# Self-driving disinfection fogger

**Who and why**
- Hospitals, stations and schools need rooms disinfected without staff breathing the mist.
- The buyer runs a fleet and repairs it with its own technicians and ordinary hand tools.
- The robot drives itself, fogs the room and carries a touch screen.

**Mist**
- 16 L of water-based disinfectant, refilled from above
- Output adjustable up to 3 L/h, mean droplets under 10 µm
- Outlet at least 1.1 m above the floor, able to turn to any side

**Moving about**
- Speed 0.8 m/s
- At most 450 mm wide, 620 mm long and 1,450 mm high; turns within 800 mm
- At most 50 kg empty
- Starts on wet 1:12 ramps when full
- Crosses 10 mm door thresholds, on wet floors too
- Sees walls and overhanging furniture, and stops short of stairs

**Duty**
- 3 hours on a charge at 1.4 L/h of mist
- Splashes, wet floors and its own mist every day

**People**
- Screen between 850 and 1,100 mm above the floor
- The screen unit bears a 100 N rearward pull with the base held
- An emergency stop ends driving and fogging until someone restarts the robot

**Must fit**
- Installed docks: two horizontal contacts 118 and 140 mm above the floor, infrared beacon at 197 mm
- Hand charger: 42 V, 3 A, barrel plug 5.5 by 2.5 mm
- Infrared markers on the sites' ceilings

**Making**
- 200 a year
- The maker builds sheet-metal equipment and has a small plastics shop. Its tumbler does not take large panels, and its lathe takes only short work.

The designer's answer:

**1. What the ramp, the threshold and the pull demand**

I plan for 43 kg empty and 59 kg full, or 579 N.
- Starting on a wet 1:12 ramp takes 48 N of slope, about 12 N of rolling drag and 30 N for 0.5 m/s²: 90 N.
- 100 N on the middle of the screen unit, 617 mm above the deck, puts 62 N m into its support.
- A stop from 0.8 m/s at 1.5 m/s² takes 0.8²/(2 × 1.5) = 0.21 m.

**2. Turn about the middle**

Two driven wheels sit at mid-length, with four castors round them. With the driven axle at the rear castors instead, the front corners would sweep 880 mm, over the 800 allowed. With the axle in the middle, the screen's rear corners sweep 656 mm. The tank stands over the axle, so emptying it hardly moves the balance.

**3. Motors inside the wheels**

The ramp needs 90 × 0.0825/2 = 3.7 N m a wheel. A direct-drive hub motor gives 5 N m rated and 10 peak, and 0.8 m/s is only 93 rpm. Two in-line geared motors of 100 mm or more would fill most of the 236 mm between the tyres, where the motor driver and suspension go. Each wheel turns on two 6003 bearings on a fixed C45 axle.

**4. Springs that grip without lifting the castors on the flat**

At the foot of a 1:12 ramp the castors hold a rigid axle 140 × 195/335 × 1/12 = 6.8 mm off the floor. So each wheel slides on two 12 mm hardened posts, with 13 mm of droop and 10 mm of bump.
- Four springs of 2 mm wire have 1.31 N/mm and are compressed 44 mm. With 66 N of wheels and carriers they put 297 N on the tyres.
- Wet grip at a friction of 0.4 is 119 N on the flat and 104 N at the ramp's foot, against 90 needed.
- With 350 N on the tyres, the empty robot would lift its front castors at about 0.22 m/s² when they are badly turned. With 297 N it is about 0.77, above the 0.5 m/s² start. A stop in reverse pushes the same way, so the robot backs up at no more than 0.25 m/s and brakes at 0.5 m/s² there.
- Each carrier runs on four ball bushes. Thrust at the floor and the wheel's 50 mm offset load the worst one with about 210 N at rated torque, of 410 allowed.

**5. Folded steel floors, and a mast tied to them**

The chassis is a 3 mm S235 tray. A 2 mm shelf and a 2 mm deck stand on hexagon posts above it. A welded tube frame would still need plates for all the equipment.

The mast is a welded box of 1.5 mm sheet, 30 mm deep. Its three posts have a section modulus of about 5,460 mm³, so 62 N m gives 11 MPa. Two 3 mm rails under the deck lead the pull to the deck posts. The local stress at the heel screws is estimated at 160 MPa, still to be tested.

The 7-inch screen leans 27° and is centred 975 mm above the floor. An aluminium frame with four screws presses its glass onto a gasket, as glued glass could not be changed with hand tools.

**6. Mist from sound, fed by gravity**

A pressure nozzle fine enough for this mist needs a high-pressure pump or a compressor. Four piezo discs at 1.7 MHz give drops of about 3 µm, and the atomizer is rated at 3 L/h.

The discs want a steady, shallow cover of liquid, not 16 L of changing depth. A basin under the tank therefore keeps about 29 mm over them. A float lever opens a spring-closed valve in the tank's floor, which shuts by itself when the tank is lifted off. A pump would add a motor and still need level control.

**7. The mist goes up through the tank**

Only 48 mm is free between fogger and mast, too little for a 75 mm pipe. So a chimney passes through the tank's middle and a drain pipe continues above the lid. A 45° elbow turns by hand on a ring seal, and its mouth is centred 1,266 mm up, above the screen unit. The tank holds 0.1 L per millimetre, so 16 L stands about 40 mm below the chimney's top.

**8. Seeing and docking**

- A lidar looks through a slot across the front, and a depth camera above it watches for overhangs.
- Two cliff sensors at the front and two at the rear aim 70° from the vertical. They meet the floor 298 mm beyond the castors' contact, even while these are turned outward after a change of direction. A stop with 0.1 s of reaction takes 293 mm, and at 65° they would see only 238 mm beyond the contact. In reverse a stop takes 0.25 × 0.1 + 0.25²/(2 × 0.5) = 0.088 m.
- A turret on the screen unit holds the ceiling camera and its infrared lamps.
- Crowned copper strips, a window for the beacon and the charger's socket are on the rear wall.

**9. Power, leads and hoses**

The pack holds 37 V × 14 Ah = 518 Wh. At 128 W, the mean draw at 1.4 L/h, it lasts 4.0 hours, and 3.2 once worn to 80%. With 10.4 Ah it would last 3.0 hours new and 2.4 worn. It lies across the front, against the mast's weight.

The emergency stop takes away the motor driver's enable, and the driver is set to brake at 1.5 m/s² then, or at 0.5 m/s², which the computer sets before it backs up. That takes 0.1 + 0.8/1.5 = 0.63 s forward and 0.1 + 0.25/0.5 = 0.6 s in reverse, reaction included. After 0.7 s a timer behind each of the stop's two contacts opens one of two relays in series. That cuts the wheels and the fogger until the start button is pressed, and leaves the computers on. Relays that opened at once would short the motors at full speed and make the robot nod forward, by an estimated 6°. Motor leads leave through the hollow axles in a loop that gives with the springs. Two round plugs join fogger and base. The overflow hose drops straight through the base, and a self-closing coupling drains the basin.

**10. Making 200 a year**

- Panels: laser and brake. They are too large to tumble, so exposed edges are brushed before powder coating.
- Tank and fogger housing: rotomoulded HDPE, 4 mm thick. Hollow shapes need one simple mould each, and openings are routed.
- Lid: vacuum-formed ABS over one tool.
- Collar: injection-moulded ABS with a straight pull, so its tool needs no slides.
- Screen frame: milled from 4 mm aluminium plate.
- Turret, grille and contact carrier: printed PA12. Wetted feed lever and air duct: printed PETG.
- Hub parts: turned, so that bearing seats and spigots share a chucking.
- Mist pipe: sawn PVC. It is too long for the lathe, so its top is cut on the mill.
- Bought: motor kits, tyres, castors, battery, electronics, atomizer, blower, valve and elbow.

**11. Assembly and repair**

1. Build the hub motors and clamp them into their carriers.
2. Fit castors and guide posts to the chassis, then wheels, springs and circlips.
3. Add driver, power board, posts and the equipped shelf.
4. Fit the deck with mast and screen unit.
5. Lower on the fogger and plug it in while the sides are open.
6. Slide in the battery and close both covers.
7. Set on tank, lid, pipe and nozzle.

For repair, two M6 clamp screws release a wheel downward once its leads are unplugged. The screen lifts out once its frame is unscrewed and its lead is unplugged behind the screen unit's back. The battery leaves forward behind the front cover, but its four screws are reached from below, so the robot must be raised onto stands.

**12. Check against the brief**

- Size: met, 366 × 553 × 1,296 mm over safety edge, screen and nozzle; castors turned sideways widen it to 411 mm near the floor; 450 × 620 × 1,450 is allowed. Turning: met, 656 mm.
- Mass: met, 43 kg of 50, to be confirmed by weighing.
- Tank: met, 16 L. Output and droplet size: to be tested with the blower running.
- Outlet height and aim: met, 1,266 mm against 1,100, turning all round. Screen height: met, the glass spans 926 to 1,024 mm, within 850 to 1,100.
- Speed: met, 0.8 m/s forward; in reverse it is held to 0.25 m/s.
- Wet 1:12 ramp: met by calculation, with 104 N against 90 at the foot.
- 10 mm threshold: not shown dry. The castors pass, as 0.93 × 143 N on the front ones is 133 N, and the tyres grip with 178 N; but the driven wheels need a friction of 39.4/72.5 = 0.54, close to the 0.6 assumed, so this must be tested. Missed from rest on a wet floor, which gives 119 N; there the driving program backs off and takes a run, still to be tested; if it fails, grippier tyres are needed.
- Run time: met by calculation, 4.0 hours new and 0.8 × 518/128 = 3.2 hours worn to 80%, with the 128 W still to be measured. Over 3 hours the worn pack has 0.8 × 518/3 − 128 = 10 W to spare, and holding the wheel brakes open may take no more. At the full 3 L/h a new pack lasts about 2.5 hours.
- 100 N pull with the base held: met in the posts, with 11 MPa against a yield of at least 140; the heel screws are to be tested.
- Stairs: not shown forward, where 5 mm are in hand and 1° of aim takes 14 mm; the sensors must aim at about 72°, which gives 331 mm. In reverse 298 − 88 = 210 mm are in hand. Both to be tested on dark floors. Walls and overhangs: to be tested.
- Dock, charger and markers: interfaces met, with contacts at 118 and 140 mm and the window at 197; docking and marker reading to be tested.
- Emergency stop: met on the level, where a stop from full speed is still to be tested for nodding. Missed on a ramp, where the robot creeps down with its motors shorted. Each wheel needs a spring-applied brake of more than 48 × 0.0825/2 = 2.0 N m, for which the 15 mm between hub and carrier may be too little; its kind and place have to be worked out. The stop button, 184 mm above the floor, must move up to the 600 to 1,700 mm that ISO 13850 advises.
- Repair with hand tools: met for wheels, battery, boards, fogger and screen. Missed inside the wheel and its carrier: bearings need a press, the tyre is glued to its rim and the ball bushes to the carrier. Whole units could be exchanged instead; the buyer must be asked whether that will do.
- Splashes, wet floors and mist: to be tested, but the bare steel axles, guide posts, ball bushes and springs must first be made rustproof.
- Staff kept from the mist: not shown; how the robot checks for people before it fogs has to be worked out.

Two more weak spots must be cured. Standing free and empty, with its castors badly turned, the robot starts to lean at a rearward pull of about 10 N on the screen unit and tips over at about 50 N. Starting up a 1:12 ramp it leans too, at 9.81/12 + 0.5 = 1.32 m/s² against 0.77. The rear castors must move back under a longer base; how far, within the 800 mm turn, has to be worked out together with the threshold, since the front castors then carry more. There is no friction brake yet, so it must not be switched off or left stopped on a ramp.

The wheel brakes, the longer base and the other changes required above are not in the model that follows yet, and all must be made before release.

design.py (build123d, millimetres) builds the pieces and their assembly, and ends with product, the parts list, where each made piece names the folder of its shop programs. Its other words: bodies: what moves as one, the first standing still; joins: how the copies of a body hold; joints: a tree, each at 0 in the pose drawn; stops: copies that meet at the end of a range; followers: pushed along until they touch; rolls: how it runs on the floor; springs: their two ends; cables: drawn only; order: each copy with the way it comes from, and how far; show: about six seconds of the product at work; along: threaded on before the wire is fixed; carries: the load of its use; yearly: how many are made in a year; spec: the ratings, loads, sizes and flows of such a product; drives: what moves each axis; tools: tool points with their payload. Part 1 of 4:

FILE: design.py
"""Self-driving disinfection fogger: differential-drive base, mast with touch screen, 16 L ultrasonic fogger."""

import math
from functools import cache

from build123d import *

# y points forward; the rear carries the screen and the charging strips.

# ---------------------------------------------------------------- sheet and fasteners
SKIN, SHEET, PLATE = 1.5, 2, 3  # steel gauges; each is bent to an inside radius of its thickness
RELIEF = 3 * SKIN  # set-back of a flange from the bend that crosses it
EDGE_BREAK, SMALL_HOLE = 0.3, 30  # brushed onto the cut edges of the panels that a hand meets, but for round holes under that size
CLEAR = {3: 3.4, 4: 4.5, 5: 5.5, 6: 6.6, 8: 9}  # ISO 273 clearance holes
CLINCH = {3: (4.2, 6.3, 1.5), 4: (5.4, 7.9, 2), 5: (6.4, 8.7, 2)}  # self-clinching nut: shank, body, height
STANDOFF_D, STANDOFF_L = 4.2, 10  # self-clinching standoff M3
TAPPING_PILOT, INSERT_D = 2.3, {3: 4, 4: 5}  # for ST2.9 screws and heat-set inserts in plastic
COUNTERSINK = 9  # ISO 10642 M4
BOARD_T = 1.6
GROMMET_HOLE, GROMMET_BORE, GROMMET_LIP, WIDE_GROMMET, WIDE_BORE = 20, 15, 2, 25, 19
PORT = (12, 8)  # the largest signal plug, which passes every grommet

# ---------------------------------------------------------------- base
WIDTH, LENGTH = 360, 460
DECK_Z, SKIRT_Z = 360, 118
COVER_H = DECK_Z - SHEET - SKIRT_Z
COVER_FLANGE, COVER_SEAM = 20, 0.5  # the covers meet in the middle of each side
TAB_W, TAB_Z = 120, 70  # the rear wall reaches down round the contacts
CHASSIS_Z = 100
TRAY_W, TRAY_REAR, TRAY_FRONT, TRAY_SIDE, TRAY_END = WIDTH - 2 * SKIN, -210, 215, 40, 20
FLOOR_Z = CHASSIS_Z + PLATE
COVER_SCREW_Z, COVER_SCREW_Y = 130, (30, 160)
DECK_SCREW = (170, 186)
POST_AT, POST_AF, POST_THREAD = (145, 100), 12, 14
RAIL_X, RAIL_W, RAIL_H, RAIL_ENDS = 126, 64, 30, (-227, 115)  # under the deck, from the mast to the posts
RAIL_Z = DECK_Z - SHEET - PLATE
POST_L = (RAIL_Z - FLOOR_Z - SHEET) / 2
SHELF_Z = FLOOR_Z + POST_L + SHEET
SHELF_W, SHELF_REAR, SHELF_FRONT = 354, -135, 227
SHELF_GROMMETS = ((-45, -112), (45, -112), (100, 88))
HOOD_FOOT, HOOD_Y, SLOT_H = 110, 130, 54  # the lidar's slot across the front
HOOD_SCREW, BROW_Z = (110, 118), SHELF_Z + SLOT_H
LIDAR_Y, LIDAR_D, LIDAR_BASE_H, LIDAR_HEAD_D, LIDAR_HEAD_H, LIDAR_PCD = 180, 76, 16, 48, 30, 56
LIDAR_LEAD_H, HOOD_GROMMET_H = 12, 17
DEPTH_CAMERA, DEPTH_Y, DEPTH_EYE_H, DEPTH_SCREW_X, DEPTH_WINDOW = (90, 25, 30), 213, 18, 22, (76, 18)  # looks ahead through the brow
CLIFF, CLIFF_Z, CLIFF_SCREW_X, CLIFF_AIM = (26, 26, 12), 113, 8, 70  # each sees the floor a quick stop's length beyond a castor that is turned outward
CLIFF_REAR_X = 150  # clear of the charging strips' leads
EDGE, EDGE_Z, EDGE_BOSS = (350, 20, 10), 130, 8  # safety edge across the front
COMPUTER, COMPUTER_X, COMPUTER_EAR, COMPUTER_SCREW = (130, 140, 40), 12, 12, (58, 76)
REAR_PORTS, FRONT_PORTS, PORT_H = (-45, -27, -9, 9, 27, 45), (-40, 24, 44), 22
DRIVER, DRIVER_Y, DRIVER_EAR, DRIVER_SCREW = (97, 134, 31), -4, 8, (35, 71)
DRIVER_SOCKETS = {"left": (-38, 50), "right": (38, 50), "edge": (14, 50), "bus": (20, -16), "supply": (30, -52), "enable": (-30, -52)}
BATTERY, BATTERY_Y, SOCKET_H = (78, 190, 70), 138, 8  # ten cells in series, four in parallel; it lies across the front, against the mast's weight
STRAP_W, STRAP_AT, STRAP_REACH, STRAP_SCREW, PAD_T, PAD_SQUEEZE = 24, 50, 63, 54, 3, 1
POWER_BOARD, POWER_BOARD_Y, BOARD_INSET = (170, 110), -142, 5
POWER_PLUGS = {"battery": (-76, 28), "driver": (56, 42), "fogger": (77, 26), "enable": (-76, -4), "stop": (-74, -22), "sense": (-30, -22),
               "strips": (-36, -46), "socket": (-16, -46), "computer": (16, -46), "head": (34, -46), "button": (60, -46),
               "left drop": (-62, -44), "right drop": (72, -30)}

# ---------------------------------------------------------------- rear wall of the base
STOP_AT, STOP_CUP_D, STOP_CUP_L = (-79, 184), 60, 42
STOP_THREAD, STOP_HEAD, STOP_RISE, STOP_TRAVEL = 16, 24, 27, 4
WINDOW, WINDOW_Z, WINDOW_LAP, WINDOW_T = (60, 40), 197, 6, 2
SIGNAL_WINDOW, SIGNAL_Z = (30, 7), 154
DOCK_SENSOR = (52, 32, 14)
SOCKET_AT, SOCKET_W = (76, 188), 10
JACK_MOUTH, JACK_PIN, JACK_DEPTH = 5.6, 2.45, 9  # for the charger's barrel plug 5.5 x 2.5, IEC 60130-10 type A
BUTTON_AT, BUTTON_THREAD, BUTTON_RIM, BUTTON_TRAVEL = (111, 188), 19, 22, 2.5
CONTACT_Z, STRIP_PITCH, STRIP_L, STRIP_W, STRIP_T, STRIP_R, STRIP_BOW = 129, 22, 84, 14, 10, 9, 180
STRIP_SCREW_X, STRIP_THREAD, STRIP_DRILL = 28, 5.5, 6.5
CARRIER_RIM, CARRIER_T, CARRIER_FLOOR, CONTACT_BOSS, BACKING_T = 4.5, 3, 1.5, 8, 3
CONTACT_SLEEVE, DOCK_BUFFER, DOCK_BUFFER_Z = 5, 15, 113
SONAR_AT, SONAR_RIM, SONAR_RIM_H, SONAR_BODY, SONAR_L, SONAR_CAN = (15, 88), 24, 2.5, 20, 12, 16

# ---------------------------------------------------------------- castors: top plate 77 x 67, wheel 75 x 25
CASTOR_X, CASTOR_REAR = 138, -165  # so that a socket reaches the nuts of the stock plate
CASTOR_FRONT = 170  # as far ahead as the wheel can swivel behind the safety edge
CASTOR_D, CASTOR_W, CASTOR_TRAIL, CASTOR_HUB, CASTOR_AXLE = 75, 25, 30, 32, 8
CASTOR_PLATE, CASTOR_HOLES, CASTOR_T, CASTOR_RACE, CASTOR_RACE_H = (67, 77), (51.5, 61.5), 2.5, 50, 9
CASTOR_SWIVEL = (-60, 28, 90, 90)

# ---------------------------------------------------------------- hub motors; z runs outward along the axle
TRACK, WHEEL_D, TYRE_W = 280, 165, 44
AXLE_Z = WHEEL_D / 2
RIM_D, RIM_BORE, RIM_HALF = 134, 116, 19
HUB_FLANGE, HUB_SPIGOT, HUB_PCD, HUB_SCREWS, HUB_THREAD = 3, 4, 126, 6, 8
HUB_CORD, HUB_GLAND_D, HUB_GLAND_L = 1.5, 118.4, 2  # O-ring 116 x 1.5, squeezed by a fifth
BEARING_BORE, BEARING_D, BEARING_W = 17, 35, 10  # 6003
OUTER_BEARING_Z, INNER_BEARING_Z, BEARING_BOSS = 8, -25, 46
SEAL_D, SEAL_W, SEAL_Z = 30, 7, -34  # DIN 3760 lip seal 17 x 30 x 7
AXLE_END, AXLE_STEP, AXLE_CLAMP_D, AXLE_FLAT, AXLE_BORE = -64, -36, 16, 6.5, 8
AXLE_COLLAR, STATOR_SEAT, STATOR_SEAT_Z, LEAD_HOLE, LEAD_HOLE_Z = 22, 20, -5, 7, -10
AXLE_BORE_L, AXLE_FLAT_L = LEAD_HOLE_Z - AXLE_END + 4, 27.5
KEY_W, KEY_L, KEY_DEPTH, KEY_Z = 4, 10, 2.5, 1.5  # DIN 6885 A 4 x 4 x 10
STATOR_D, STATOR_BORE, STATOR_L, STATOR_TEETH, WINDING_L = 103, 64, 20, 27, 27
MAGNETS, MAGNET_T, BACK_IRON, STATOR_WEB = 30, 3, 3, 3
HALL, HALL_SLOTS, HALL_PLAY = (1.5, 4, 3), (10, 13, 16), 0.2  # SIP-3 latches bonded into every third slot's mouth, 120 electrical degrees apart
HALL_LEAD_W, HALL_LEAD_T, HALL_LEAD_R, HALL_LEAD_H = 2, 0.4, 29, 3  # their sleeved leads lie between two coils, over the star point's ring
PRESS, SEAT_FIT, SLIP = 0.04, 0.02, 0.05  # on diameter: press fits, g6 seats of the standing inner rings, pilots
BEARING_SEAT, LEAD_IN = BEARING_D - 0.02, 0.5  # N7, as the outer ring turns
END_FLOAT = 0.2  # between the axle's shoulder and the outer bearing, so that the covers cannot pinch the pair

# ---------------------------------------------------------------- suspension
GUIDE_X, GUIDE_Y, GUIDE_D, GUIDE_THREAD = 90, 45, 12, 12  # hardened shaft, h6
GUIDE_PILOT, GUIDE_PILOT_L, TOMMY_D, TOMMY_H = 8, 1.8, 4, 102  # spigots in reamed holes; a cross hole to hold it by
BEAM_L, BEAM_H, BEAM_T, LUG_W, CLAMP_GAP = 120, 54, 26, 48, 0.5
CLAMP_T, CLAMP_SCREW_Y, CLAMP_THREAD = 8, 16, 16
BUSH_D, BUSH_L, BUSH_SPAN, BUSH_GROOVE = 21, 30, 23, (20, 1.3)  # linear ball bush LM12UU, two on each post
BUSH_SEAT, BUSH_LEDGE, BUSH_LEDGE_D = BUSH_D + 0.02, 2, 13  # H7, bonded with retaining compound
DROOP, BUMP, BUFFER_D, BUFFER_T = 13, 10, 24, 3  # the foot of an 8 degree ramp takes 11.5 of droop
# The springs put half of the filled weight on the tyres, for grip on a wet ramp, and leave the empty robot standing on its castors.
# The driver starts at 0.5 and quick-stops at 1.5 m/s2, or in reverse, at up to 0.25 m/s, at 0.5 m/s2.
SPRING_D, SPRING_WIRE, SPRING_COILS, SPRING_FREE, SPRING_L = 26, 2, 9, 91, 47
SEAT_D, SEAT_T, SEAT_SLEEVE, SEAT_BORE = 28, 3, 20, 12.2
CIRCLIP_GROOVE, CIRCLIP_SLOT, CIRCLIP_T = 11.5, 1.1, 1  # DIN 471 12 x 1
BEAM_Z = FLOOR_Z + BUFFER_T + DROOP
BUSH_Z, SPRING_Z = BEAM_Z + BUSH_LEDGE, BEAM_Z + BEAM_H
CIRCLIP_Z = SPRING_Z + SPRING_L + SEAT_T
GUIDE_L, GROOVE_TOP = POST_L, CIRCLIP_Z + CIRCLIP_T - FLOOR_Z  # each guide is screwed to chassis and shelf
SEAT_L = SPRING_Z + SPRING_L - (BUSH_Z + 2 * BUSH_L) - BUMP
WHEEL_SLOT, LUG_SLOT = (110, 165, 174), (52, 56)  # from x, to x, length; from x, length

# ---------------------------------------------------------------- mast
MAST_W, MAST_H, MAST_DEPTH, MAST_R = 300, 562, 30, 30
OUTER_POST, CENTRE_POST, SILL_H, TOP_BAR = 40, 30, 20, 40
MAST_Y = (MAST_DEPTH - LENGTH) / 2
BAND_W = MAST_DEPTH - 2 * SKIN
FOOT_REACH, FOOT_PADS = 36, (20.5, 107)
FOOT_SCREWS, HEEL_SCREW = ((14, -189), (113, -189)), (RAIL_X, -220)
MAST_LEAD_Y = -213
HEAD_SCREW_X, KEY_HOLE = (45, 85), 11

# ---------------------------------------------------------------- head; y from the mast's middle, z from its top
HEAD_Z = DECK_Z + MAST_H
HEAD_W, HEAD_H, HEAD_LIP, HEAD_BACK, HEAD_LEAN, HEAD_R = 216, 110, -95, 34, 27, 5
HEAD_FLANGE, BACK_T, BACK_SCREW = 18, 3, (85, 44)
GLASS, GLASS_R, GLASS_T, SCREEN_UP = (192, 110), 7, 1.2, 59
LCD, LCD_ACTIVE = (165, 100, 5.5), (154, 86)  # 7-inch panel, 1024 x 600
SCREEN_FRAME, FRAME_R, FRAME_T, FRAME_LAP, FRAME_SCREW = (212, 116), 12, 4, 3.5, (101, 44)
SCREEN_SEAL = (1.5, 1.1)  # the gasket under the glass, free and squeezed
TURRET_D, TURRET_H, TURRET_Y, TURRET_WINDOW, TURRET_WINDOW_T = 67, 52, -2.5, 61, 2
TURRET_WALL, TURRET_SCREW_X, TURRET_PILOT, CAMERA_HOLES, CAMERA_Z = 2, 25, 24, 28, 22
LENS_H, LAMP_D, LAMP_Z, LAMP_SCREW_Y = 25, 52, 38, 22  # a ring of infrared lamps round the lens lights the ceiling's markers
START_AT, START_CAP = (72, 2), 26
HMI, HMI_X, HMI_HOLES, HMI_SPACER = (100, 68), -42, (92, 60), 8
SPEAKER_D, SPEAKER_X, ANTENNA_X = 50, 55, (19, 92)

# ---------------------------------------------------------------- fogger
FOG_W, FOG_L, FOG_R, FOG_WALL = 366, 304, 30, 4
FOG_Z, SEAM_Z, LID_Z, LID_TOP = DECK_Z + PLATE, 499, 706, 732
SEAM_R, FOOT_R, SHOULDER_R, SHOULDER_H, SHOULDER_LEAN = 3, 6, 8, 24, 10
FOG_PLATE, TONGUE_Y, TONGUE_X = (358, 352), -210, (22, 105)
PLATE_SCREW, TONGUE_SCREW = (170, 153), (62, -193)
HOUSING_SCREW_X, HOUSING_SCREW_Y, HOUSING_OPENING = 152, (-70, 0, 70), (280, 268)
WELL, WELL_R, WELL_Y, WELL_Z = (300, 216), 16, -20, 475  # air space under the tank
BASIN, BASIN_Y, BASIN_Z, BASIN_DRAFT = (280, 146), 7, 392, 2
RUNNER_W, RUNNER_H, RUNNER_PLAY = 32, 20, 2  # the tank stands on its two runners, and they locate it in the well
NECK, NECK_R, NECK_H, TANK_OPENING = (260, 276), 12, 18, (232, 248)
V_STRIP, TANK_SEAL_OUT, TANK_GLAND, LID_SEAL_H, SEAL_GRIP = 8, 12, (10, 2), 3, 0.2  # V-seals, 7 high when free, round the well and round the neck
GRIP_W, GRIP_Z, GRIP_H, GRIP_DEPTH = 250, 670, 27, 11
VENT_AT, VENT_HOLE, VENT_TAB = (100, 693), 6, (21, 18)
GRILLE, GRILLE_Z, GRILLE_T, GRILLE_WINDOW, GRILLE_DEPTH, GRILLE_WALL = (166, 106), 419, 2, (158, 98), 20, 1.6
LOUVRE, LOUVRE_X, LOUVRE_PITCH, LOUVRES, MID_LOUVRES, NOTCH = (47, 4), 52.5, 8, 12, 9, (46, 12)
GRILLE_R, NOTCH_R = 6, 4  # its upper corners and the finger notch are round, its lower corners square
FILTER_T, FILTER_LIP, BARB, BARB_BRIDGE = 8, (100, 3), 1.1, 50
GRILLE_TAPER, NOTCH_DEPTH, NOTCH_LIP = 2, 8, 6  # the rim narrows so that it swings out; a finger hooks behind the notch's lip
DRAIN_AT = (110, 376)
LID, LID_T, LID_RIM, LID_R, LID_DRAFT, LID_BEAD = (276, 292), 3.2, 5, 20, 4, 3
GROOVE_FIELD, GROOVE_BORDER, GROOVE_PITCH, GROOVE_W, GROOVE_DEPTH = 252, 253, 13, 2.5, 0.8
FILLER_AT, FILLER_D = (-60, 96), 50
COLLAR_W, COLLAR_R, COLLAR_H, COLLAR_TOP, COLLAR_LIP = 114, 40, 28, 85, 2.5
COLLAR_SPIGOT, COLLAR_L, COLLAR_STOP, COLLAR_SCREW, COLLAR_BORE = 82, 92, 32, 34.5, 75.2  # the socket reaches 59 over the chimney
COLLAR_WALL, COLLAR_DRAFT, COLLAR_ROOT_R = 2.5, 0.6, 1.5
COLLAR_HOLE = COLLAR_SPIGOT + 0.6
CHIMNEY_SOCKET = 76  # slips over the chimney, an EN 1519 pipe of 75 to 75.7
PIPE_D, PIPE_WALL, PIPE_CORD, PIPE_GLAND = 75, 2.3, 3, 80  # DN75 drain pipe and its ring seal
PIPE_Z, ELBOW_Z = LID_TOP - COLLAR_STOP + 3, 1208
PIPE_L = ELBOW_Z - PIPE_Z
PIPE_LEAD_L, PIPE_LEAD_ANGLE, PIPE_TIP_R, PIPE_BLEND_R = 3, 15, 0.5, 3  # ISO 3601-2 lead-in: the tip is 73.4 across, the ring 74 inside in its groove
ELBOW_ANGLE, ELBOW_R, ELBOW_SOCKET, ELBOW_SOCKET_D, ELBOW_BEAD, ELBOW_BEAD_D, NOZZLE_AIM = 45, 40, 42, 81, 12, 84, 27
CHIMNEY_WALL, CHIMNEY_L = 3, LID_TOP - COLLAR_STOP - 1 - SEAM_Z
WET_THREAD, WET_HOLE, WET_FLANGE, WET_WASHER, WET_GAP, WET_STUD = 10, 10.5, 18, 2, 1.6, 12  # M10 x 1 bulkheads
ATOMIZER, ATOMIZER_Y, ATOMIZER_STUD_X, DISC_PITCH, DISCS, DISC_D = (254, 88, 28), -10, 80, 56, 4, 20
FITTING_Y, OVERFLOW_X, LEVEL_X, LEVEL_H, LEVEL_LIFT, OVERFLOW_H = 56, -67, (-43, -19), (30, 60), 5, 78
VALVE_AT, VALVE_BORE, VALVE_STEM, VALVE_TIP = (100, 46), 6.5, 2.4, 0.8  # beside a runner, where the tank's floor is stiff; the float swings 10 clear of the wall
# The poppet seats with the pad level and at the pivot's height, so the tank's play does not move that point. The pad can sink 5.2 further, of which
# mouldings, washer and the floor's sag may take 3.3. The liquid stands 29 over the discs (22 to 38), at worst 12 under the standpipe's lip.
PIVOT_Z, PIVOT_PIN, VALVE_ARM, FLOAT_ARM, FLOAT_DROP = 481, 3, 20, 54, 26  # the float's weight opens the valve with 0.7 N
FLOAT_FALL, FLOAT_RISE = 9, 15  # degrees from level to each stop
FLOAT_SWING, VALVE_LIFT = FLOAT_FALL + FLOAT_RISE, (VALVE_ARM + VALVE_TIP / 2) * math.tan(math.radians(FLOAT_FALL))
FLOAT_POST_D, POST_FLATS, FLAT_PLAY, FLAT_CORNER = 12, 8, 0.2, 1.6  # two flats on its stud clock the post in the basin's floor
LEVER_W, LEVER_T, LEVER_HUB, LEVER_PAD, FLOAT_D, FLOAT_BOSS = 20, 4, 10, 16, 45, 3
HOSE_D, HOSE_BORE, HOSE_HOLE, STANDPIPE_BORE, TAIL_L = 11, 7, 14, 6, 22
HOSE_Z, HOSE_ON = CHASSIS_Z - 10, WET_STUD + 1  # the overflow's mouth; where a hose starts on a tail
GAUGE_Z, GAUGE_PITCH = 603, 127
KNOB_Z, KNOB_PANEL, KNOB_PANEL_T, KNOB_PANEL_SCREW, KNOB_HOLE, KNOB_D = 432, (110, 60), 2, (47, 22), 44, 40
BLOWER_Y, BLOWER_Z, BLOWER_R, BLOWER_T, BLOWER_OUTLET, BLOWER_REACH, BLOWER_EAR = -84, 416, 46, 33, 58, 50, 38
BRACKET_X, BRACKET_H, BRACKET_EAR, BRACKET_Z = (-48, 62), 100, 26, WELL_Z - FOG_WALL
DUCT_WALL, DUCT_RISE, DUCT_SILL, DUCT_DROP, DUCT_SCREW_X, DUCT_BOSS = 1.8, 19, 8, 15, 38, (7, 11)
DUCT_AT = (BLOWER_R - BLOWER_OUTLET / 2, BLOWER_Y - BLOWER_T / 2)
DUCT = (BLOWER_OUTLET + 4, BLOWER_T + 4)
DUCT_FLANGE = (2 * DUCT_SCREW_X + 12, DUCT[1] + 10)
CONVERTER, CONVERTER_AT, CONVERTER_STUD_X = (60, 54, 22), (-95, -102), 36
FOG_BOARD, FOG_BOARD_Y = (150, 44), 109
FOG_PLUGS = {"supply": (-60, 0), "atomizer": (60, 0), "blower": (-34, -15), "knob": (-2, 15), "low": (14, -15),
             "high": (34, -15), "signal": (-14, -15)}
LINK_AT, LINK_THREAD, SIGNAL_AT, SIGNAL_THREAD, LINK_HOLE = (72, -82), 16, (72, -122), 12, 26  # GX16 for power, GX12 for signals

LOW, HIGH = (Align.CENTER, Align.CENTER, Align.MIN), (Align.CENTER, Align.CENTER, Align.MAX)
CUT = Mode.SUBTRACT
SIDES = (-1, 1)


# ================================================================ helpers
def pair(x, y):
    return [(-x, y), (x, y)]


def corners(x, y):
    return pair(x, -y) + pair(x, y)


def shifted(points, x=0, y=0):
    return [(px + x, py + y) for px, py in points]


def on_circle(d, count, start=0):
    return [(d / 2 * math.cos(a), d / 2 * math.sin(a)) for a in (math.radians(start + 360 * k / count) for k in range(count))]


def board_holes(size):
    return corners(size[0] / 2 - BOARD_INSET, size[1] / 2 - BOARD_INSET)


def bent(points, t, r=None):
    """Section of a sheet that lies to the left of the line through points, with inside radius r."""
    r = r or t
    line = [Vector(p) for p in points]
    lefts = [Vector(a.Y - b.Y, b.X - a.X).normalized() for a, b in zip(line, line[1:])]
    with BuildSketch() as section:
        with BuildLine():
            Line(line[0], line[0] + lefts[0] * t)
            Line(line[-1], line[-1] + lefts[-1] * t)
            for depth in (0, t):
                last = line[0] + lefts[0] * depth
                for corner, a, b in zip(line[1:], lefts, lefts[1:]):
                    radius = r + t if a.cross(b).Z > 0 else -r
                    centre, reach = corner + (a + b) * radius / (1 + a.dot(b)), depth - radius
                    Line(last, centre + a * reach)
                    ThreePointArc(centre + a * reach, centre + (a + b).normalized() * reach, last := centre + b * reach)
                Line(last, line[-1] + lefts[-1] * depth)
        make_face()
    return section.sketch


def holes(*groups):
    """Sketch of round holes; each group is a diameter and its places."""
    with BuildSketch() as sketch:
        for d, points in groups:
            with Locations(*points):
                Circle(d / 2)
    return sketch.sketch


def turned(*outline):
    """Solid of revolution about z; the outline is given as (diameter, z)."""
    with BuildPart() as part:
        with BuildSketch(Plane.XZ):
            Polygon(*[(d / 2, z) for d, z in outline], align=None)
        revolve(axis=Axis.Z)
    return part.part


def ring(outer, inner, z0, z1):
    return turned((inner, z0), (outer, z0), (outer, z1), (inner, z1))


def hexagon(across_flats, bore, z0, z1):
    with BuildPart() as part:
        with BuildSketch(Plane.XY.offset(z0)):
            RegularPolygon(across_flats / 2, 6, major_radius=False)
            if bore:
                Circle(bore / 2, mode=CUT)
        extrude(amount=z1 - z0)
    return part.part


def drilled(d, depth, thread=None, thread_depth=0):
    """Room of a blind hole from z = 0 downward, with the drill's point and its thread at the major diameter."""
    mouth = [(thread, 0), (thread, -thread_depth), (d, -thread_depth)] if thread else [(d, 0)]
    return turned((0, 0), *mouth, (d, -depth), (0, -depth - d / 2 / math.tan(math.radians(59))))


def rounded_block(size, r, z0, z1, y=0, draft=0):
    """Block with round upright corners that narrows by its draft from z0 toward z1."""
    with BuildPart() as block:
        with BuildSketch(Plane.XY.offset(z0)):
            with Locations((0, y)):
                RectangleRounded(*size, r)
        extrude(amount=z1 - z0, taper=draft)
    return block.part


def grown(size, by):
    return tuple(s + 2 * by for s in size)


def loops_at(part, z, axis=Axis.Z):
    """Edge loops of the flat faces at that height, the largest first."""
    faces = [f for f in part.faces().filter_by(axis) if abs(f.center().dot(axis.direction) - z) < 0.01]
    return sorted((w for f in faces for w in f.wires()), key=lambda w: -w.length)


def broken(sheet, t, size):
    """The sheet with both edges of its outline and openings broken; small round holes stay square, as clinch nuts need them."""
    if not size:
        return sheet
    with BuildPart() as panel:
        add(sheet)
        cuts = [f for f in panel.faces() if 2 * f.area < t * sum(e.length for e in f.edges())]
        rims = {e for f in panel.faces() if f not in cuts for e in f.edges() if not (e.is_closed and e.radius < SMALL_HOLE / 2)}
        chamfer([e for f in cuts for e in f.edges() if e in rims], size)
    return panel.part


# ================================================================ places of holes that two pieces share
POSTS = corners(*POST_AT)
GUIDES = [(side * GUIDE_X, y) for side in SIDES for y in (-GUIDE_Y, GUIDE_Y)]
CASTORS = pair(CASTOR_X, CASTOR_REAR) + pair(CASTOR_X, CASTOR_FRONT)
CASTOR_BOLTS = [p for x, y in CASTORS for p in shifted(corners(CASTOR_HOLES[0] / 2, CASTOR_HOLES[1] / 2), x, y)]
STRAP_SCREWS = shifted(corners(STRAP_AT, STRAP_SCREW), y=BATTERY_Y)
DRIVER_SCREWS = shifted(corners(*DRIVER_SCREW), y=DRIVER_Y)
COMPUTER_SCREWS = shifted(corners(*COMPUTER_SCREW), COMPUTER_X)
SHELF_SCREWS = COMPUTER_SCREWS + pair(*HOOD_SCREW)
CLIFFS = pair(CASTOR_X, CLIFF_Z)
CLIFF_SCREWS = [p for at in CLIFFS for p in shifted(pair(CLIFF_SCREW_X, 0), *at)]
REAR_CLIFFS = pair(CLIFF_REAR_X, CLIFF_Z)
REAR_CLIFF_SCREWS = [p for at in REAR_CLIFFS for p in shifted(pair(CLIFF_SCREW_X, 0), *at)]
LAMP_SCREWS = [(0, side * LAMP_SCREW_Y) for side in SIDES]
POWER_HOLES = board_holes(POWER_BOARD) + [(0, side * (POWER_BOARD[1] / 2 - BOARD_INSET)) for side in SIDES]
POWER_STANDOFFS = shifted(POWER_HOLES, y=POWER_BOARD_Y)
LIDAR_SCREWS = shifted(on_circle(LIDAR_PCD, 3, 90), y=LIDAR_Y)
STRIP_SCREWS = corners(STRIP_SCREW_X, STRIP_PITCH / 2)
INNER_FEET, OUTER_FEET = (pair(*at) for at in FOOT_SCREWS)
HEAD_SCREWS = [p for x in HEAD_SCREW_X for p in pair(x, 0)]
BACK_SCREWS = shifted(corners(*BACK_SCREW), y=HEAD_H / 2)
FRAME_SCREWS = corners(*FRAME_SCREW)
HMI_SCREWS = shifted(corners(HMI_HOLES[0] / 2, HMI_HOLES[1] / 2), HMI_X, HEAD_H / 2)
HOUSING_SCREWS = [p for y in HOUSING_SCREW_Y for p in pair(HOUSING_SCREW_X, y)]
FOG_STANDOFFS = shifted(board_holes(FOG_BOARD), y=FOG_BOARD_Y)
PLATE_STUDS = shifted(pair(CONVERTER_STUD_X, 0), *CONVERTER_AT)
BLOWER_EARS = [(-BLOWER_EAR, BLOWER_EAR), (BLOWER_EAR, -BLOWER_EAR)]
DUCT_SCREWS = shifted(pair(DUCT_SCREW_X, 0), *DUCT_AT)
OVERFLOW_AT, DRAIN_INLET, PIVOT_AT = (OVERFLOW_X, FITTING_Y), (DRAIN_AT[0], FITTING_Y), (VALVE_AT[0] - VALVE_ARM, VALVE_AT[1])
LEVELS = [(x, FITTING_Y) for x in LEVEL_X]
BASIN_HOLES = [*pair(ATOMIZER_STUD_X, ATOMIZER_Y), *LEVELS, OVERFLOW_AT, PIVOT_AT, DRAIN_INLET]
ROUND_BASIN_HOLES = [at for at in BASIN_HOLES if at != PIVOT_AT]
GAUGE_HOLES = [(0, GAUGE_Z + side * GAUGE_PITCH / 2) for side in SIDES]
COLLAR_SCREWS = corners(COLLAR_SCREW, COLLAR_SCREW)
HUB_HOLES = on_circle(HUB_PCD, HUB_SCREWS, 30)


# ================================================================ base
def make_chassis(edge=EDGE_BREAK):
    x, rear, front = TRAY_W / 2, TRAY_REAR, TRAY_FRONT
    with BuildPart() as tray:
        extrude(Plane.XZ.offset(3 * PLATE - front) * bent([(-x, TRAY_SIDE), (-x, 0), (x, 0), (x, TRAY_SIDE)], PLATE), front - rear - 6 * PLATE)
        extrude(Plane.YZ * bent([(rear, TRAY_END), (rear, 0), (front, 0), (front, TRAY_END)], PLATE), x - 3 * PLATE, both=True)
        with BuildSketch() as openings:  # for each wheel, its carrier and its lead
            with Locations(*pair((WHEEL_SLOT[0] + WHEEL_SLOT[1]) / 2, 0)):
                Rectangle(WHEEL_SLOT[1] - WHEEL_SLOT[0], WHEEL_SLOT[2])
            with Locations(*pair((LUG_SLOT[0] + WHEEL_SLOT[1]) / 2, 0)):
                Rectangle(WHEEL_SLOT[1] - LUG_SLOT[0], LUG_SLOT[1])
            fillet(openings.vertices(), 4)
        extrude(amount=PLATE, mode=CUT)
        extrude(holes((CLEAR[8], CASTOR_BOLTS), (GUIDE_PILOT, GUIDES), (CLEAR[5], POSTS + STRAP_SCREWS), (CLINCH[4][0], DRIVER_SCREWS),
                      (STANDOFF_D, POWER_STANDOFFS), (GROMMET_HOLE, [OVERFLOW_AT])), PLATE, mode=CUT)
        extrude(Plane.YZ * holes((CLINCH[4][0], [p for at in COVER_SCREW_Y for p in pair(at, COVER_SCREW_Z - CHASSIS_Z)])), x, both=True, mode=CUT)
        extrude(Plane.XZ.offset(-rear) * holes((CLEAR[4], [(0, DOCK_BUFFER_Z - CHASSIS_Z)]), (3, shifted(REAR_CLIFF_SCREWS, y=-CHASSIS_Z))), -PLATE, mode=CUT)
        extrude(Plane.XZ.offset(-front) * holes((3, shifted(CLIFF_SCREWS, y=-CHASSIS_Z))), PLATE, mode=CUT)
    return broken(tray.part, PLATE, edge)


@cache
def cover_blank():
    """Half of the base's skin: an end wall at -y and two sides with flanges for the deck; z = 0 is the lower edge."""
    x, y, edge = WIDTH / 2, LENGTH / 2, COVER_SEAM / 2
    with BuildPart() as cover:
        extrude(bent([(-x, -edge), (-x, -y), (x, -y), (x, -edge)], SKIN), COVER_H - RELIEF)
        with Locations((0, SKIN / 2 - y)):
            Box(WIDTH - 2 * RELIEF, SKIN, COVER_H, align=LOW)
        flange = [(x, COVER_H - 2 * RELIEF), (x, COVER_H), (x - COVER_FLANGE, COVER_H)]
        for line in (flange, [(-px, pz) for px, pz in reversed(flange)]):
            extrude(Plane.XZ.offset(edge) * bent(line, SKIN), y - RELIEF - edge)
        nuts = (CLINCH[4][0], pair(DECK_SCREW[0], -DECK_SCREW[1])), (CLINCH[5][0], pair(PLATE_SCREW[0], -PLATE_SCREW[1]))
        extrude(Plane.XY.offset(COVER_H) * holes(*nuts), -SKIN, mode=CUT)
        extrude(Plane.YZ * holes((CLEAR[4], [(-at, COVER_SCREW_Z - SKIRT_Z) for at in COVER_SCREW_Y])), x, both=True, mode=CUT)
    return cover.part


def make_rear_cover(edge=EDGE_BREAK):
    wall = Plane((0, -LENGTH / 2, -SKIRT_Z), x_dir=(1, 0, 0), z_dir=(0, -1, 0))  # heights count from the floor
    with BuildPart() as cover:
        add(cover_blank())
        with BuildSketch(wall) as tab:
            with Locations((0, (TAB_Z + SKIRT_Z) / 2)):
                Rectangle(TAB_W, SKIRT_Z - TAB_Z)
            fillet(tab.vertices().group_by(Axis.Y)[0], 2)
        extrude(amount=-SKIN)
        with BuildSketch(wall):
            add(holes((STOP_CUP_D - 2 * SKIN, [STOP_AT]), (BUTTON_THREAD + 0.2, [BUTTON_AT]), (SONAR_BODY, pair(*SONAR_AT)),
                      (CONTACT_BOSS + 0.4, shifted(STRIP_SCREWS, y=CONTACT_Z))))
            for size, at in ((WINDOW, (0, WINDOW_Z)), (SIGNAL_WINDOW, (0, SIGNAL_Z)), ((SOCKET_W, SOCKET_W), SOCKET_AT)):
                with Locations(at):
                    Rectangle(*size)
        extrude(amount=-SKIN, mode=CUT)
    return broken(cover.part, SKIN, edge)


def make_front_cover(edge=EDGE_BREAK):
    with BuildPart() as cover:
        add(cover_blank())
        split(bisect_by=Plane.XY.offset(BROW_Z - SKIRT_Z), keep=Keep.BOTTOM)
        with BuildSketch(Plane.YZ):  # the lidar's slot runs round both corners
            with Locations((-HOOD_Y - LENGTH / 2, BROW_Z - SKIRT_Z)):
                RectangleRounded(LENGTH, 2 * SLOT_H, 4)
        extrude(amount=WIDTH, both=True, mode=CUT)
        extrude(Plane.XZ.offset(LENGTH / 2) * holes((EDGE_BOSS + 0.2, [(0, EDGE_Z - SKIRT_Z)])), -SKIN, mode=CUT)
    return broken(cover.part, SKIN, edge)


def make_front_brow(edge=EDGE_BREAK):
    with BuildPart() as brow:
        add(cover_blank())
        split(bisect_by=Plane.XY.offset(BROW_Z - SKIRT_Z), keep=Keep.TOP)
        with BuildSketch(Plane.XZ.offset(LENGTH / 2)):
            with Locations((0, BROW_Z + SKIN + DEPTH_EYE_H - SKIRT_Z)):
                RectangleRounded(*DEPTH_WINDOW, 4)
        extrude(amount=-SKIN, mode=CUT)
    return broken(brow.part, SKIN, edge)


def make_depth_window():
    return rounded_block(grown(DEPTH_WINDOW, WINDOW_LAP), 3, 0, WINDOW_T)


def make_deck(edge=EDGE_BREAK):
    with BuildPart() as deck:
        with BuildSketch():
            RectangleRounded(WIDTH, LENGTH, 2 * SKIN)
            add(holes((CLEAR[4], corners(*DECK_SCREW)), (CLEAR[5], POSTS + corners(*PLATE_SCREW) + OUTER_FEET + pair(*HEEL_SCREW)),
                      (CLINCH[5][0], INNER_FEET + pair(*TONGUE_SCREW)), (GROMMET_HOLE, [(0, MAST_LEAD_Y)]), (LINK_HOLE, [LINK_AT, SIGNAL_AT]),
                      (HOSE_HOLE, [OVERFLOW_AT])), mode=CUT)
        extrude(amount=SHEET)
    return broken(deck.part, SHEET, edge)


def make_deck_rail():
    """Leads a push on the mast into the posts; its holes serve either side."""
    x, (rear, front) = RAIL_W / 2, RAIL_ENDS
    with BuildPart() as rail:
        extrude(Plane.XZ.offset(-front) * bent([(x, PLATE - RAIL_H), (x, PLATE), (-x, PLATE), (-x, PLATE - RAIL_H)], PLATE), front - rear)
        extrude(holes((CLEAR[5], corners(POST_AT[0] - RAIL_X, POST_AT[1]) + [(0, HEEL_SCREW[1])]),
                      (CLINCH[5][0], pair(RAIL_X - FOOT_SCREWS[1][0], FOOT_SCREWS[1][1]))), PLATE, mode=CUT)
    return rail.part


def make_shelf(edge=EDGE_BREAK):
    with BuildPart() as shelf:
        with BuildSketch():
            with Locations((0, (SHELF_REAR + SHELF_FRONT) / 2)):
                RectangleRounded(SHELF_W, SHELF_FRONT - SHELF_REAR, 4)
            add(holes((CLEAR[5], POSTS), (GUIDE_PILOT, GUIDES), (CLINCH[4][0], SHELF_SCREWS), (CLEAR[3], LIDAR_SCREWS),
                      (WIDE_GROMMET, SHELF_GROMMETS), (GROMMET_HOLE, [OVERFLOW_AT])), mode=CUT)
        extrude(amount=SHEET)
    return broken(shelf.part, SHEET, edge)


def make_lidar_hood(edge=EDGE_BREAK):
    with BuildPart() as hood:
        line = [(HOOD_FOOT - HOOD_Y, 0), (0, 0), (0, SLOT_H), (SHELF_FRONT - HOOD_Y, SLOT_H)]
        extrude(Plane.YZ * bent(line, SKIN), SHELF_W / 2, both=True)
        extrude(holes((CLEAR[4], pair(HOOD_SCREW[0], HOOD_SCREW[1] - HOOD_Y))), SKIN, mode=CUT)
        extrude(Plane.XZ * holes((GROMMET_HOLE, [(0, HOOD_GROMMET_H)])), SKIN, mode=CUT)
        extrude(Plane.XY.offset(SLOT_H) * holes((CLEAR[3], pair(DEPTH_SCREW_X, DEPTH_Y - HOOD_Y))), SKIN, mode=CUT)
    return broken(hood.part, SKIN, edge)


def make_deck_post():
    with BuildPart() as post:
        add(hexagon(POST_AF, 0, 0, POST_L))
        with Locations(Location((0, 0, POST_L)), Location((0, 0, 0), (180, 0, 0))):
            add(drilled(4.2, POST_THREAD + 3, 5, POST_THREAD), mode=CUT)
    return post.part


def make_battery_tray():
    y = BATTERY[1] / 2 + SKIN + 0.25
    with BuildPart() as tray:
        extrude(Plane.YZ * bent([(-y, 25), (-y, 0), (y, 0), (y, 25)], SKIN), BATTERY[0] / 2, both=True)
        with BuildSketch():  # ears under the straps' feet
            with Locations((0, -STRAP_AT), (0, STRAP_AT)):
                RectangleRounded(2 * STRAP_REACH, STRAP_W, 3)
            add(holes((CLEAR[5], corners(STRAP_SCREW, STRAP_AT))), mode=CUT)
        extrude(amount=SKIN)
    return tray.part


def make_battery_strap():
    x, top = BATTERY[0] / 2 + 0.5, BATTERY[2] + PAD_T - PAD_SQUEEZE
    with BuildPart() as strap:
        extrude(Plane.XZ * bent([(-STRAP_REACH, 0), (-x, 0), (-x, top), (x, top), (x, 0), (STRAP_REACH, 0)], SKIN), STRAP_W / 2, both=True)
        extrude(holes((CLINCH[5][0], pair(STRAP_SCREW, 0))), SKIN, mode=CUT)
    return strap.part


def make_battery_pad():
    return rounded_block((BATTERY[0] - 6, STRAP_W), 2, 0, PAD_T)


def bare_board(size, screws):
    with BuildPart() as board:
        with BuildSketch():
            Rectangle(*size)
            add(holes((3.2, screws)), mode=CUT)
        extrude(amount=BOARD_T)
    return board.part


def make_power_board():
    return bare_board(POWER_BOARD, POWER_HOLES)


# ---------------------------------------------------------------- on the rear wall; z points out of it
def make_stop_cup():
    return ring(STOP_CUP_D, STOP_CUP_D - 2 * SKIN, 0, STOP_CUP_L)


def make_stop_cup_floor():
    return ring(STOP_CUP_D, STOP_THREAD + 0.2, 0, SKIN)


def make_dock_window():
    return rounded_block(grown(WINDOW, WINDOW_LAP), 3, 0, WINDOW_T)


def make_signal_window():
    return rounded_block(grown(SIGNAL_WINDOW, -0.05), 0.5, 0, SKIN)


def make_charging_strip():
    with BuildPart() as strip:
        with BuildSketch():
            SlotOverall(STRIP_L, STRIP_W)
        extrude(amount=STRIP_T)
        with Locations((0, 0, STRIP_T - STRIP_BOW)):  # crowned both ways, so that it meets the dock at a slant too
            Torus(STRIP_BOW - STRIP_R, STRIP_R, rotation=(90, 0, 0), mode=Mode.INTERSECT)
        extrude(holes((2.5, pair(STRIP_SCREW_X, 0))), STRIP_DRILL, mode=CUT)
        extrude(holes((3, pair(STRIP_SCREW_X, 0))), STRIP_THREAD, mode=CUT)
    return strip.part


def contact_holes():
    """Under each terminal a brass sleeve carries the current and the screw's force past the plastics."""
    return holes((CONTACT_SLEEVE + 0.2, STRIP_SCREWS[::2]), (CLEAR[3], STRIP_SCREWS[1::2]))


def make_contact_carrier():
    rows = [(0, side * STRIP_PITCH / 2) for side in SIDES]
    with BuildPart() as carrier:
        with BuildSketch():
            with Locations(*rows):
                SlotOverall(*grown((STRIP_L, STRIP_W), CARRIER_RIM))
        extrude(amount=CARRIER_T)
        with BuildSketch(Plane.XY.offset(CARRIER_FLOOR)):
            with Locations(*rows):
                SlotOverall(*grown((STRIP_L, STRIP_W), 0.2))
        extrude(amount=CARRIER_T, mode=CUT)
        extrude(holes((CONTACT_BOSS, STRIP_SCREWS)), 0.2 - SKIN)  # sleeves keep the screws off the steel wall
        extrude(contact_holes(), CARRIER_T, both=True, mode=CUT)
    return carrier.part


def make_contact_backing():
    with BuildPart() as backing:
        with BuildSketch():
            RectangleRounded(STRIP_L, STRIP_PITCH + STRIP_W + 2, 4)
            add(contact_holes(), mode=CUT)
        extrude(amount=BACKING_T)
    return backing.part


def make_sonar_bezel():
    body = SONAR_BODY - 2 * SLIP
    return turned((SONAR_CAN, -SONAR_L), (body - 2 * LEAD_IN, -SONAR_L), (body, LEAD_IN - SONAR_L), (body, -0.2), (body + 0.4, 0), (SONAR_RIM, 0),
                  (SONAR_RIM, SONAR_RIM_H - 1), (SONAR_RIM - 2, SONAR_RIM_H), (SONAR_CAN + 4, SONAR_RIM_H), (SONAR_CAN, SONAR_RIM_H - 2))


# ================================================================ hub motor and suspension
def make_axle():
    seat, stator, top, c = BEARING_BORE - SEAT_FIT, STATOR_SEAT + PRESS, OUTER_BEARING_Z + BEARING_W, LEAD_IN
    collar, clamp = INNER_BEARING_Z + BEARING_W, AXLE_CLAMP_D - SLIP
    with BuildPart() as axle:
        add(turned((0, AXLE_END), (clamp - 2 * c, AXLE_END), (clamp, AXLE_END + c), (clamp, AXLE_STEP), (seat, AXLE_STEP + 1.5),
                   (seat, collar), (AXLE_COLLAR, collar), (AXLE_COLLAR, STATOR_SEAT_Z), (stator, STATOR_SEAT_Z),
                   (stator, OUTER_BEARING_Z - c), (stator - c, OUTER_BEARING_Z), (seat, OUTER_BEARING_Z), (seat, top - c), (seat - 2 * c, top), (0, top)))
        with Locations(Location((0, 0, AXLE_END), (180, 0, 0))):  # the lead runs through the axle
            add(drilled(AXLE_BORE, AXLE_BORE_L), mode=CUT)
        extrude(Plane.YZ * holes((LEAD_HOLE, [(0, LEAD_HOLE_Z)])), AXLE_COLLAR, mode=CUT)
        with Locations((AXLE_FLAT, 0, AXLE_END)):
            Box(AXLE_CLAMP_D, AXLE_CLAMP_D, AXLE_FLAT_L, align=(Align.MIN, Align.CENTER, Align.MIN), mode=CUT)
        with BuildSketch(Plane.YZ.offset(STATOR_SEAT / 2 - KEY_DEPTH)):
            with Locations((0, KEY_Z)):
                SlotOverall(KEY_L, KEY_W, rotation=90)
        extrude(amount=KEY_W, mode=CUT)
    return axle.part


def make_rim():
    half = [(RIM_BORE, RIM_HALF - HUB_GLAND_L - 0.3), (RIM_BORE + 0.6, RIM_HALF - HUB_GLAND_L), (HUB_GLAND_D, RIM_HALF - HUB_GLAND_L),
            (HUB_GLAND_D, RIM_HALF - 0.3), (HUB_GLAND_D + 0.6, RIM_HALF), (RIM_D - 2 * LEAD_IN, RIM_HALF), (RIM_D, RIM_HALF - LEAD_IN)]
    with BuildPart() as rim:
        add(turned(*half, *[(d, -z) for d, z in reversed(half)]))
        with Locations(Location((0, 0, RIM_HALF)), Location((0, 0, -RIM_HALF), (180, 0, 0))):
            with Locations(*HUB_HOLES):
                add(drilled(2.5, HUB_THREAD + 2, 3, HUB_THREAD), mode=CUT)
    return rim.part

def hub_cover_edge():
    """Outline of a hub cover from its inner face round the spigot and the flange; z = 0 lies on the rim."""
    spigot = RIM_BORE - SLIP
    return [(spigot - 2 * LEAD_IN, -HUB_SPIGOT), (spigot, LEAD_IN - HUB_SPIGOT), (spigot, 0), (RIM_D - 0.4, 0),
            (RIM_D - 0.4, HUB_FLANGE - LEAD_IN), (RIM_D - 0.4 - 2 * LEAD_IN, HUB_FLANGE)]


def make_outer_hub_cover():
    mouth = OUTER_BEARING_Z - RIM_HALF
    floor = mouth + END_FLOAT + BEARING_W
    with BuildPart() as cover:
        add(turned((0, mouth + BEARING_W + 1.5), (SEAL_D, mouth + BEARING_W + 1.5), (SEAL_D, floor), (BEARING_SEAT, floor), (BEARING_SEAT, mouth + LEAD_IN),
                   (BEARING_D + 2 * LEAD_IN, mouth), (BEARING_BOSS, mouth), (BEARING_BOSS, -HUB_SPIGOT), *hub_cover_edge(), (0, HUB_FLANGE)))
        extrude(holes((CLEAR[3], HUB_HOLES)), HUB_FLANGE, mode=CUT)
    return cover.part


def make_inner_hub_cover():
    floor, end = -INNER_BEARING_Z - RIM_HALF, -SEAL_Z - RIM_HALF
    with BuildPart() as cover:
        add(turned((SEAL_D + 2 * LEAD_IN, end), (SEAL_D, end - LEAD_IN), (SEAL_D, floor), (BEARING_SEAT, floor), (BEARING_SEAT, LEAD_IN - HUB_SPIGOT),
                   (BEARING_D + 2 * LEAD_IN, -HUB_SPIGOT), *hub_cover_edge(), (BEARING_BOSS, HUB_FLANGE), (BEARING_BOSS, end - 1), (BEARING_BOSS - 2, end)))
        extrude(holes((CLEAR[3], HUB_HOLES)), HUB_FLANGE, mode=CUT)
    return cover.part


def carrier_outline():
    """The wheel carrier seen along the axle, which lies at the origin."""
    beam, foot = BEAM_Z - AXLE_Z, CLAMP_GAP - AXLE_FLAT
    with BuildSketch() as outline:
        with Locations((0, beam + BEAM_H / 2)):
            RectangleRounded(BEAM_L, BEAM_H, 3)
        with Locations((0, (beam + foot) / 2)):
            Rectangle(LUG_W, beam - foot)
        fillet([v for v in outline.vertices() if abs(v.Y - beam) < 0.01 and abs(v.X) < LUG_W / 2 + 1], 8)
        with Locations((0, -AXLE_CLAMP_D / 2)):
            SlotOverall(2 * AXLE_CLAMP_D, AXLE_CLAMP_D, rotation=90, mode=CUT)
    return outline.sketch


def make_wheel_carrier():
    with BuildPart() as carrier:
        extrude(carrier_outline(), BEAM_T / 2, both=True)
        with Locations(*[Location((x, SPRING_Z - AXLE_Z, 0), (-90, 0, 0)) for x in (-GUIDE_Y, GUIDE_Y)]):  # each seat takes two bushes, down to a ledge
            add(turned((0, 0), (BUSH_SEAT + 2 * LEAD_IN, 0), (BUSH_SEAT, -LEAD_IN), (BUSH_SEAT, BUSH_LEDGE - BEAM_H), (BUSH_LEDGE_D, BUSH_LEDGE - BEAM_H),
                       (BUSH_LEDGE_D, -BEAM_H), (0, -BEAM_H)), mode=CUT)
        with Locations(*[Location((x, CLAMP_GAP - AXLE_FLAT, 0), (90, 0, 0)) for x in (-CLAMP_SCREW_Y, CLAMP_SCREW_Y)]):
            add(drilled(5, CLAMP_THREAD + 4, 6, CLAMP_THREAD), mode=CUT)
    return carrier.part


def make_axle_clamp():
    with BuildPart() as clamp:
        with BuildSketch():
            RectangleRounded(BEAM_T, LUG_W + 2, 3)
            add(holes((CLEAR[6], [(0, -CLAMP_SCREW_Y), (0, CLAMP_SCREW_Y)])), mode=CUT)
        extrude(amount=CLAMP_T)
    return clamp.part


def make_guide_post():
    pilot = GUIDE_PILOT - SEAT_FIT
    end = [(0, -GUIDE_PILOT_L), (pilot - 0.6, -GUIDE_PILOT_L), (pilot, 0.3 - GUIDE_PILOT_L), (pilot, 0), (GUIDE_D - 2 * LEAD_IN, 0), (GUIDE_D, LEAD_IN)]
    with BuildPart() as post:
        add(turned(*end, *[(d, GUIDE_L - z) for d, z in reversed(end)]))
        add(ring(GUIDE_D, CIRCLIP_GROOVE, GROOVE_TOP - CIRCLIP_SLOT, GROOVE_TOP), mode=CUT)
        extrude(Plane.XZ * holes((TOMMY_D, [(0, TOMMY_H)])), GUIDE_D, both=True, mode=CUT)
        with Locations(Location((0, 0, GUIDE_L + GUIDE_PILOT_L)), Location((0, 0, -GUIDE_PILOT_L), (180, 0, 0))):
            add(drilled(4.2, GUIDE_THREAD + 3, 5, GUIDE_THREAD), mode=CUT)
    return post.part


def make_spring():
    return ring(SPRING_D, SPRING_D - 2 * SPRING_WIRE, 0, SPRING_L)


def make_spring_seat():
    """Its sleeve guides the spring and ends the wheel's way up."""
    return turned((SEAT_BORE, SEAT_T), (SEAT_D - 2 * LEAD_IN, SEAT_T), (SEAT_D, SEAT_T - LEAD_IN), (SEAT_D, 0), (SEAT_SLEEVE, 0),
                  (SEAT_SLEEVE, LEAD_IN - SEAT_L), (SEAT_SLEEVE - 2 * LEAD_IN, -SEAT_L), (SEAT_BORE, -SEAT_L))


def make_droop_buffer():
    return ring(BUFFER_D, GUIDE_D - 0.8, 0, BUFFER_T)


# ================================================================ mast: a box section welded from two faces and their bands
BAY = (CENTRE_POST / 2, MAST_W / 2 - OUTER_POST, MAST_H - TOP_BAR)  # each opening: from x, to x, top


def mast_face(bottom, sill):
    with BuildPart() as face:
        with BuildSketch() as outline:
            with Locations((0, (MAST_H + bottom) / 2)):
                Rectangle(MAST_W, MAST_H - bottom)
            fillet(outline.vertices().group_by(Axis.Y)[-1], MAST_R)
            with Locations(*pair((BAY[0] + BAY[1]) / 2, (sill + BAY[2]) / 2)):
                Rectangle(BAY[1] - BAY[0], BAY[2] - sill, mode=CUT)
            fillet([v for v in outline.vertices() if abs(v.Y - BAY[2]) < 0.01 and abs(v.X) > BAY[1] - 1], SKIN)
        extrude(amount=SKIN)
    return face.part


def make_mast_rear_face(edge=EDGE_BREAK):
    return broken(mast_face(0, SILL_H), SKIN, edge)


def make_mast_front_face(edge=EDGE_BREAK):
    return broken(mast_face(PLATE, 0), SKIN, edge)


def make_mast_outer_band():
    x = MAST_W / 2
    with BuildPart() as band:
        extrude(bent([(x, PLATE), (x, MAST_H), (-x, MAST_H), (-x, PLATE)], SKIN, MAST_R - SKIN), BAND_W / 2, both=True)
        extrude(Plane.XZ.offset(-MAST_H) * holes((CLEAR[5], HEAD_SCREWS), (GROMMET_HOLE, [(0, 0)])), SKIN, mode=CUT)
    return band.part


def make_mast_inner_band():
    with BuildPart() as band:
        extrude(bent([(BAY[0], BAY[2]), (BAY[1], BAY[2]), (BAY[1], PLATE)], SKIN), BAND_W / 2, both=True)
        extrude(Plane.XZ.offset(-BAY[2]) * holes((KEY_HOLE, [(x, 0) for x in HEAD_SCREW_X])), -SKIN, mode=CUT)
    return band.part


def make_mast_strip():
    with BuildPart() as strip:
        Box(BAY[2] + SKIN - PLATE, BAND_W, SKIN, align=(Align.MIN, Align.CENTER, Align.MIN))
    return strip.part


def make_mast_foot():
    heel, inner, outer = -BAND_W / 2, *FOOT_PADS
    with BuildPart() as foot:
        with BuildSketch() as outline:
            with Locations((0, (heel + FOOT_REACH) / 2)):
                Rectangle(MAST_W, FOOT_REACH - heel)
            with Locations(*pair((inner + outer) / 2, FOOT_REACH)):  # room for the tongues of the fogger's plate
                RectangleRounded(outer - inner, 2 * FOOT_REACH, 3, mode=CUT)
            fillet(outline.vertices().group_by(Axis.Y)[-1], 3)
            add(holes((CLEAR[5], shifted(INNER_FEET + OUTER_FEET, y=-MAST_Y)), (CLINCH[5][0], shifted(pair(*HEEL_SCREW), y=-MAST_Y)),
                      (GROMMET_HOLE + 5.5, [(0, MAST_LEAD_Y - MAST_Y)])), mode=CUT)
        extrude(amount=PLATE)
    return foot.part


# ================================================================ head
LEAN = math.radians(HEAD_LEAN)
SCREEN = Plane((0, HEAD_LIP + SCREEN_UP * math.sin(LEAN), SCREEN_UP * math.cos(LEAN)), x_dir=(1, 0, 0), z_dir=(0, -math.cos(LEAN), math.sin(LEAN)))


def behind_face(z):
    """y of the sloping wall's inside at that height."""
    return HEAD_LIP + SKIN / math.cos(LEAN) + z * math.tan(LEAN)


def make_head_tub():
    x, top, knee = HEAD_W / 2, HEAD_H - SKIN, HEAD_R + SKIN
    with BuildPart() as tub:
        extrude(Plane.XZ * bent([(-x, HEAD_H), (-x, 0), (x, 0), (x, HEAD_H)], SKIN, HEAD_R), -HEAD_LIP, both=True)
        with BuildSketch(Plane.YZ) as cheek:
            Polygon((behind_face(knee), 0), (HEAD_BACK, 0), (HEAD_BACK, top), (behind_face(top), top), (behind_face(knee), knee), align=None)
            fillet(cheek.vertices().group_by(Axis.Y)[-1].sort_by(Axis.X)[0], SKIN)
        extrude(amount=x, both=True, mode=Mode.INTERSECT)
        with Locations((0, behind_face(SKIN))):  # the floor reaches on to the sloping wall
            Box(HEAD_W - 2 * knee - 2, 2 * knee, SKIN, align=(Align.CENTER, Align.MIN, Align.MIN))
        with Locations((0, HEAD_BACK)):
            Box(HEAD_W - 2 * knee - 2, 2 * RELIEF, SKIN, align=LOW, mode=CUT)
        extrude(Plane.YZ * bent([(HEAD_BACK - 2 * RELIEF, 0), (HEAD_BACK, 0), (HEAD_BACK, HEAD_FLANGE)], SKIN), x - knee - 4, both=True)
        extrude(holes((GROMMET_HOLE, [(0, 0)]), (CLINCH[5][0], HEAD_SCREWS), (9, pair(TURRET_SCREW_X, TURRET_Y))), SKIN, mode=CUT)
        extrude(Plane.XZ.offset(-HEAD_BACK) * holes((CLINCH[3][0], BACK_SCREWS[:2])), SKIN, mode=CUT)
    return tub.part


def make_head_cap(edge=EDGE_BREAK):
    brow = (HEAD_LIP + HEAD_H * math.tan(LEAN), HEAD_H)
    with BuildPart() as skin:
        extrude(Plane.YZ * bent([(HEAD_BACK - 2 * SKIN, HEAD_H), brow, (HEAD_LIP, 0)], SKIN), HEAD_W / 2, both=True)
        fillet(skin.edges().filter_by(Axis((0, 0, 0), SCREEN.z_dir)).group_by(Axis.Z)[0], HEAD_R + SKIN)
    with BuildPart() as cap:
        add(broken(skin.part, SKIN, edge))
        flange = [(HEAD_BACK, HEAD_H - HEAD_FLANGE), (HEAD_BACK, HEAD_H), (HEAD_BACK - 2 * RELIEF, HEAD_H)]
        extrude(Plane.YZ * bent(flange, SKIN), HEAD_W / 2 - RELIEF, both=True)
        with BuildSketch(SCREEN):
            RectangleRounded(LCD[0] + 2, LCD[1] + 2, 1)
            add(holes((CLINCH[3][0], FRAME_SCREWS)))
        extrude(amount=-SKIN, mode=CUT)
        top = holes((TURRET_PILOT, [(0, TURRET_Y)]), (CLEAR[3], pair(TURRET_SCREW_X, TURRET_Y)), (BUTTON_THREAD + 0.2, [START_AT]))
        extrude(Plane.XY.offset(HEAD_H) * top, -SKIN, mode=CUT)
        extrude(Plane.XZ.offset(-HEAD_BACK) * holes((CLINCH[3][0], BACK_SCREWS[2:])), SKIN, mode=CUT)
    return cap.part


def make_screen_gasket():
    with BuildPart() as gasket:
        add(rounded_block(grown(GLASS, -0.5), GLASS_R, 0, SCREEN_SEAL[0]))
        add(rounded_block(grown(LCD[:2], 1.5), 1.5, 0, SCREEN_SEAL[0]), mode=CUT)
    return gasket.part
